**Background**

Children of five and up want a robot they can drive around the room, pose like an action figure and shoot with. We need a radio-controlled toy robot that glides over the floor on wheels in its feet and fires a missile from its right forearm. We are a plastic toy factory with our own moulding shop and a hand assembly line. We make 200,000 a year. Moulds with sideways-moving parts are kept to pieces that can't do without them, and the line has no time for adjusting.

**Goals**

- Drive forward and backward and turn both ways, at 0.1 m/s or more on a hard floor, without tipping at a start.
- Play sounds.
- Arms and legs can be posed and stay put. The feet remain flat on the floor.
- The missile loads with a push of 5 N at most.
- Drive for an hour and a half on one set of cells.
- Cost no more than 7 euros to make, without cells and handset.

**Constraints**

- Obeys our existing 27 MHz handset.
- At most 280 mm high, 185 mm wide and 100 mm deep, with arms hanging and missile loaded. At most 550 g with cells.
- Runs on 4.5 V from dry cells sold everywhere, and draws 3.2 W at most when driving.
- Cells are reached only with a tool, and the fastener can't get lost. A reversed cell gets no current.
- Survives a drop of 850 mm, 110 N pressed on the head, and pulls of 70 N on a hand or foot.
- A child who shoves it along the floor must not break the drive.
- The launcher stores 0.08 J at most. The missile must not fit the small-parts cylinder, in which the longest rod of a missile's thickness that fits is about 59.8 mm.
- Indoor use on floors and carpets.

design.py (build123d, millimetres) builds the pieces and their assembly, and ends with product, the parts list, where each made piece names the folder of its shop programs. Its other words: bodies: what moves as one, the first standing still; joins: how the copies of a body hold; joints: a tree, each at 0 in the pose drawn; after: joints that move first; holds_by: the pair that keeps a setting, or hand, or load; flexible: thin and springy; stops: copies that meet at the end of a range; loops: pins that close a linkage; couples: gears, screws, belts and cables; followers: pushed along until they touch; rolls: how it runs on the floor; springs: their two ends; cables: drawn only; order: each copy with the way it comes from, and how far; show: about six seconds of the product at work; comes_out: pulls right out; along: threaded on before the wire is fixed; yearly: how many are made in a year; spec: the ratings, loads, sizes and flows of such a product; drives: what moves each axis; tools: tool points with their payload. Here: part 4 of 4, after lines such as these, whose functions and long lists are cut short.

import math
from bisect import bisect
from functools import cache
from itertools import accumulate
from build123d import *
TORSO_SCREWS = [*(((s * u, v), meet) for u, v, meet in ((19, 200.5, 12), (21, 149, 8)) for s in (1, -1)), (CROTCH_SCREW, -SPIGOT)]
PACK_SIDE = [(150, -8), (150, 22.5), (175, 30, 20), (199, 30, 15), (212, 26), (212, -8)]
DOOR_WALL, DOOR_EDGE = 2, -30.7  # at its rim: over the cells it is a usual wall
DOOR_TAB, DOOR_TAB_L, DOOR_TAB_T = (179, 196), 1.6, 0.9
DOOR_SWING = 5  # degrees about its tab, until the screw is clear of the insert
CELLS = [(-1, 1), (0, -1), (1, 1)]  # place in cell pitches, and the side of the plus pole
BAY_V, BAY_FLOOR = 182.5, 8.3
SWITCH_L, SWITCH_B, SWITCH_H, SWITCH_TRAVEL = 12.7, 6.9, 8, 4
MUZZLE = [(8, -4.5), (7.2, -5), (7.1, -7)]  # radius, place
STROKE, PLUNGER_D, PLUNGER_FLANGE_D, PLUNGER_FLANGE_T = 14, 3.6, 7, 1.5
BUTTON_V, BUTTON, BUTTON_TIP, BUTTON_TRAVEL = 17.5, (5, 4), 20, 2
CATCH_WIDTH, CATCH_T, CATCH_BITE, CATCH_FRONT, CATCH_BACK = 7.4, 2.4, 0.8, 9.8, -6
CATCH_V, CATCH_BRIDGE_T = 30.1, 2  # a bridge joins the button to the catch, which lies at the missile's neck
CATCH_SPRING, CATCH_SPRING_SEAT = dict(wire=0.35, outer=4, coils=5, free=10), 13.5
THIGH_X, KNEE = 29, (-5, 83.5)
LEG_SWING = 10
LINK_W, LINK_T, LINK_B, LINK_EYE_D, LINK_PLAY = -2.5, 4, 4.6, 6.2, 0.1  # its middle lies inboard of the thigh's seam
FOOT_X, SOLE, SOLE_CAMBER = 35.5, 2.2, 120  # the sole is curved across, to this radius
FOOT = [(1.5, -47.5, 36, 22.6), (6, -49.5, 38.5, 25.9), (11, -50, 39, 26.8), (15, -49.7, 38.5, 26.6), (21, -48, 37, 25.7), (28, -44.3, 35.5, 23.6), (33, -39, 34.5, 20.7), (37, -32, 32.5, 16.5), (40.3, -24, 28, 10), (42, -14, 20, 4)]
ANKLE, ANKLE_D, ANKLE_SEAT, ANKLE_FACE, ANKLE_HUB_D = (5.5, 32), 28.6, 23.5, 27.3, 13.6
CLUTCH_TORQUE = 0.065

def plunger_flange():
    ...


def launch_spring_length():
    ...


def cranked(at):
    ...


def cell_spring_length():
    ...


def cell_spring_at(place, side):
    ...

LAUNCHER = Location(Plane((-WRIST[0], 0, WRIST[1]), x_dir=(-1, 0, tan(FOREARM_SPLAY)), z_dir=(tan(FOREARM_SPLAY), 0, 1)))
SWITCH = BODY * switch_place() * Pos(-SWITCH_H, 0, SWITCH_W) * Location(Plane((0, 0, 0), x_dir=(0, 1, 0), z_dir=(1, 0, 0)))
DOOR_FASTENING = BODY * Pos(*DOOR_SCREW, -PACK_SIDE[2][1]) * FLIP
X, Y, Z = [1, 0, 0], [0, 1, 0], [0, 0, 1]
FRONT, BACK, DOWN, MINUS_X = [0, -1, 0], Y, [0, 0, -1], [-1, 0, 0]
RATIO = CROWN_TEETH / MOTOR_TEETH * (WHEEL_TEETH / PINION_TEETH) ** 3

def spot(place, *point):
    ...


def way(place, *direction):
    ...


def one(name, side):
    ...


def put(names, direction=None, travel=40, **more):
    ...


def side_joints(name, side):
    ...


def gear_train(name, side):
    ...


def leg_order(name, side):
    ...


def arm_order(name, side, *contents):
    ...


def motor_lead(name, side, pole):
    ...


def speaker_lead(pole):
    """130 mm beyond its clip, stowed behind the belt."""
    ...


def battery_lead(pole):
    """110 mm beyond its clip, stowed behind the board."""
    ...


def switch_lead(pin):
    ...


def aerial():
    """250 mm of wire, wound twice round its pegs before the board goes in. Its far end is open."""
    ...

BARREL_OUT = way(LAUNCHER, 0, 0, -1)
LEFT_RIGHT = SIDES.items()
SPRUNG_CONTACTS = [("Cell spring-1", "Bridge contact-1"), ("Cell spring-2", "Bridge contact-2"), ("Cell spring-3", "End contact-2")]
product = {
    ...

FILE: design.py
    "joints": [
        *(joint for name, side in LEFT_RIGHT for joint in side_joints(name, side)),
        {"name": "switch", "type": "slide", "on": "torso", "moves": "switch", "at": spot(SWITCH, 0, 0, SWITCH_H), "axis": way(SWITCH, 1, 0, 0), "range": [0, SWITCH_TRAVEL], "holds_by": ["Switch lever-1", "Switch body-1"]},
        {"name": "fire", "type": "slide", "on": "right arm", "moves": "fire button", "at": spot(LAUNCHER, 0, 0, BUTTON_V), "axis": BACK, "range": [0, BUTTON_TRAVEL]},
        {"name": "missile", "type": "slide", "on": "right arm", "moves": "missile", "at": spot(LAUNCHER, 0, 0, 0), "axis": BARREL_OUT, "range": [0, 45], "comes_out": True, "after": {"fire": BUTTON_TRAVEL}},
        {"name": "plunger", "type": "slide", "on": "right arm", "moves": "plunger", "at": spot(LAUNCHER, 0, 0, plunger_flange()), "axis": BARREL_OUT, "range": [0, STROKE]},
    ],
    "followers": [{"joint": "plunger", "between": ["Plunger-1", "Missile-1"], "toward": 1}],

    "stops": [
        *({"joint": f"{name.lower()} hip", "at": at, "between": [f"{name} thigh inner-1", one("Hip carrier", side)]} for name, side in LEFT_RIGHT for at in (-LEG_SWING, LEG_SWING)),
        {"joint": "fire", "at": 0, "between": ["Fire button-1", "Right arm front-1"]},
        {"joint": "fire", "at": BUTTON_TRAVEL, "between": ["Fire button-1", "Right arm back-1"]},
        {"joint": "plunger", "at": STROKE, "between": ["Plunger-1", "Barrel-1"]},
    ],
    "loops": [{"between": [f"{name.lower()} link", f"{name.lower()} foot"], "at": [side * (THIGH_X + LINK_W), *cranked(KNEE)], "axis": X} for name, side in LEFT_RIGHT],
    "couples": [couple for name, side in LEFT_RIGHT for couple in gear_train(name, side)],
    "springs": [
        {"copy": "Launch spring-1", "from": ["plunger", spot(LAUNCHER, 0, 0, plunger_flange() + PLUNGER_FLANGE_T)], "to": ["right arm", spot(LAUNCHER, 0, 0, plunger_flange() + PLUNGER_FLANGE_T + launch_spring_length())]},
        {"copy": "Catch spring-1", "from": ["fire button", spot(LAUNCHER, 0, CATCH_BACK, CATCH_V)], "to": ["right arm", spot(LAUNCHER, 0, -CATCH_SPRING_SEAT, CATCH_V)]},
        *({"copy": f"Cell spring-{k + 1}", "from": ["torso", spot(cell_spring_at(*cell), 0, 0, 0)], "to": ["torso", spot(cell_spring_at(*cell), 0, 0, cell_spring_length())]} for k, cell in enumerate(CELLS)),
    ],
    "rolls": {"along": FRONT, "wheels": [[f"{name.lower()} {joint}", one(piece, side)] for name, side in LEFT_RIGHT for joint, piece in (("drive wheel", "Tyre"), ("free wheel", "Free wheel"))]},
    # On 4.5 V the motor gives 0.7 mN m at 7,000 rpm and 2.7 mN m stalled; the four stages pass 65%. The robot runs at 0.13 to 0.17 m/s, and the clutch slips before a stall.
    "drives": [{"joint": f"{name.lower()} drive wheel", "by": [one("Motor", side), one("Motor shaft", side)], "rated": round(0.0007 * RATIO * 0.65, 3), "peak": min(round(0.0027 * RATIO * 0.65, 3), CLUTCH_TORQUE),
                "speed": round(7000 * 6 / RATIO), "brake": False} for name, side in LEFT_RIGHT],
    "tools": [{"on": "Barrel-1", "at": spot(LAUNCHER, 0, MUZZLE[0][0] - 2, MUZZLE[-1][1]), "payload_kg": 0.002}],
    # Supply: three AA cells in series, 4.5 V, 0.7 A running and 1.5 A with both motors stalled. Both poles run from the end contacts to plug J1. Plus goes on by
    # plug J6 through the slide switch, which is the stop and cuts both drives, to a reverse guard and a 1.1 A resettable fuse. Receiver: 3 V, 1 mA, from regulator U3.
    # J1 is a JST PH (2 A) and J6 a JST EH (3 A), so that neither lead fits the other's socket.
    # Left motor: MOSFET bridge Q5 to Q8 (4 A), plug J2, two leads through waist, hip block, carrier, thigh and knee. Right motor: bridge Q9 to Q12, plug J3, likewise.
    # Speaker: transistor Q2, plug J4. Aerial: a wire from pad J5 round pegs in the chest. There are no brakes, encoders or sensors.
    # Contacts, switch and speaker get their plugged leads on the bench. Only those of cells and speaker cross the seam: they are plugged in with the back lying beside the chest.
    # The decoder's program and the handset are no part of this design; it has to ramp the motors over 0.3 s, as the robot rocks on its heels from 0.16 g.
    # A dab of hot melt relieves each soldered end and holds the aerial; it isn't drawn
    "cables": [
        *(motor_lead(name, side, pole) for name, side in LEFT_RIGHT for pole in (1, -1)),
        battery_lead(1), battery_lead(-1), switch_lead(1), switch_lead(2), speaker_lead(1), speaker_lead(-1), aerial(),
    ],
    "order": [
        *(step for name, side in LEFT_RIGHT for step in leg_order(name, side)),
        {"group": "legs", "steps": [put("Hip block-1"), put("@Left leg", X, 25), put("@Right leg", MINUS_X, 25), put(["Hip screw-1", "Hip screw-2"], Z, 20)]},
        *({"group": f"sprung contact {k + 1}", "steps": [put(plate), put(spring, [CELLS[k][1], 0, 0], 8)]} for k, (spring, plate) in enumerate(SPRUNG_CONTACTS)),
        {"group": "launcher", "steps": [put("Barrel-1"), put("Fire button-1", FRONT, 25), put("Plunger-1", way(LAUNCHER, 0, 0, 1), 45), put("Launch spring-1", way(LAUNCHER, 0, 0, 1), 20)]},
        *arm_order("Left", 1, put("Claw-1", FRONT, 20)),
        *arm_order("Right", -1, put("Catch spring-1", FRONT, 20), put("@launcher", FRONT, 30)),
        {"group": "head", "steps": [put("Face shell-1"), put("Visor-1", FRONT, 15), put("Head back-1", BACK, 25), put("Head screw-1", BACK, 30)]},
        {"group": "back", "steps": [put("Back shell-1"), put("End contact-1", BACK, 35), *(put(f"@sprung contact {k}", BACK, 35) for k in (1, 2, 3)), put("Door insert-1", BACK, 10),
                                    put([f"Speaker {part}-1" for part in ("basket", "cone", "gasket", "terminals")], FRONT)]},
        {"group": "door", "steps": [put("Battery door-1"), put("Door screw-1", BACK, 8), put("Door clip-1", way(DOOR_FASTENING, -1, 0, 0), 6)]},
        {"group": "missile", "steps": [put("Missile-1"), put("Missile tip-1", BARREL_OUT, 10)]},  # the tip is moulded on, not pushed on
        put("Chest shell-1"), put("Belt plate-1", FRONT, 15), put("Receiver board-1", BACK, 25), put(["Board screw-1", "Board screw-2"], BACK, 30), put(["Switch body-1", "Switch lever-1"], BACK, 20),
        put("@head", BACK), put("@Left shoulder", BACK, 60), put("@Right shoulder", BACK, 60), put("@legs", BACK, 70), put("@back", BACK, 60),
        put([f"Torso screw-{k + 1}" for k in range(len(TORSO_SCREWS))], BACK, 60),
        *(put(f"Cell-{k}", BACK, 30) for k in (1, 2, 3)),
        put("@door", turn={"at": [DOOR_EDGE + 0.3, PACK_SIDE[2][1] - DOOR_WALL - 1, BAY_V], "axis": Z, "angle": DOOR_SWING}, path=[[DOOR_TAB_L + 0.6, 0.2, 0], [0, 20, 0]]),
        put("@missile", BARREL_OUT, 55, aside={"Fire button-1": [0, BUTTON_TRAVEL, 0]}),
    ],
    "show": [
        {"move": {"roll": 150}, "seconds": 1.2, "steady": True},
        {"move": {"right shoulder": 85, "left shoulder": 35, "left hip": -6, "right hip": -6}, "seconds": 1.3},
        {"move": {"fire": BUTTON_TRAVEL}, "seconds": 0.4},
        {"move": {"missile": 45}, "seconds": 0.4},
        {"move": {"missile": 0}, "seconds": 0.7},
        {"move": {"fire": 0}, "seconds": 0.3},
        {"move": {"right shoulder": 0, "left shoulder": 0, "left hip": 0, "right hip": 0, "roll": 0}, "seconds": 1.5},
    ],
    "spec": {"size": [167, 87, 250], "grams": 410, "volts": 4.5, "watts": 3.2, "use": "toy", "drop_mm": 850,
             "loads": [  # a toy's press test, and its pull test along and across each limb
                 {"on": "Face shell-1", "newtons": 110, "way": DOWN}, {"on": "Claw-1", "newtons": 70, "way": DOWN}, {"on": "Claw-1", "newtons": 70, "way": X},
                 {"on": "Left leg outer-1", "newtons": 70, "way": BACK, "at": [FOOT_X + 2, FOOT[1][1], FOOT[1][0] + 3]},
                 {"on": "Left leg inner-1", "newtons": 70, "way": X, "at": [FOOT_X - FOOT[2][3], ANKLE[0], FOOT[2][0]]}]},
}
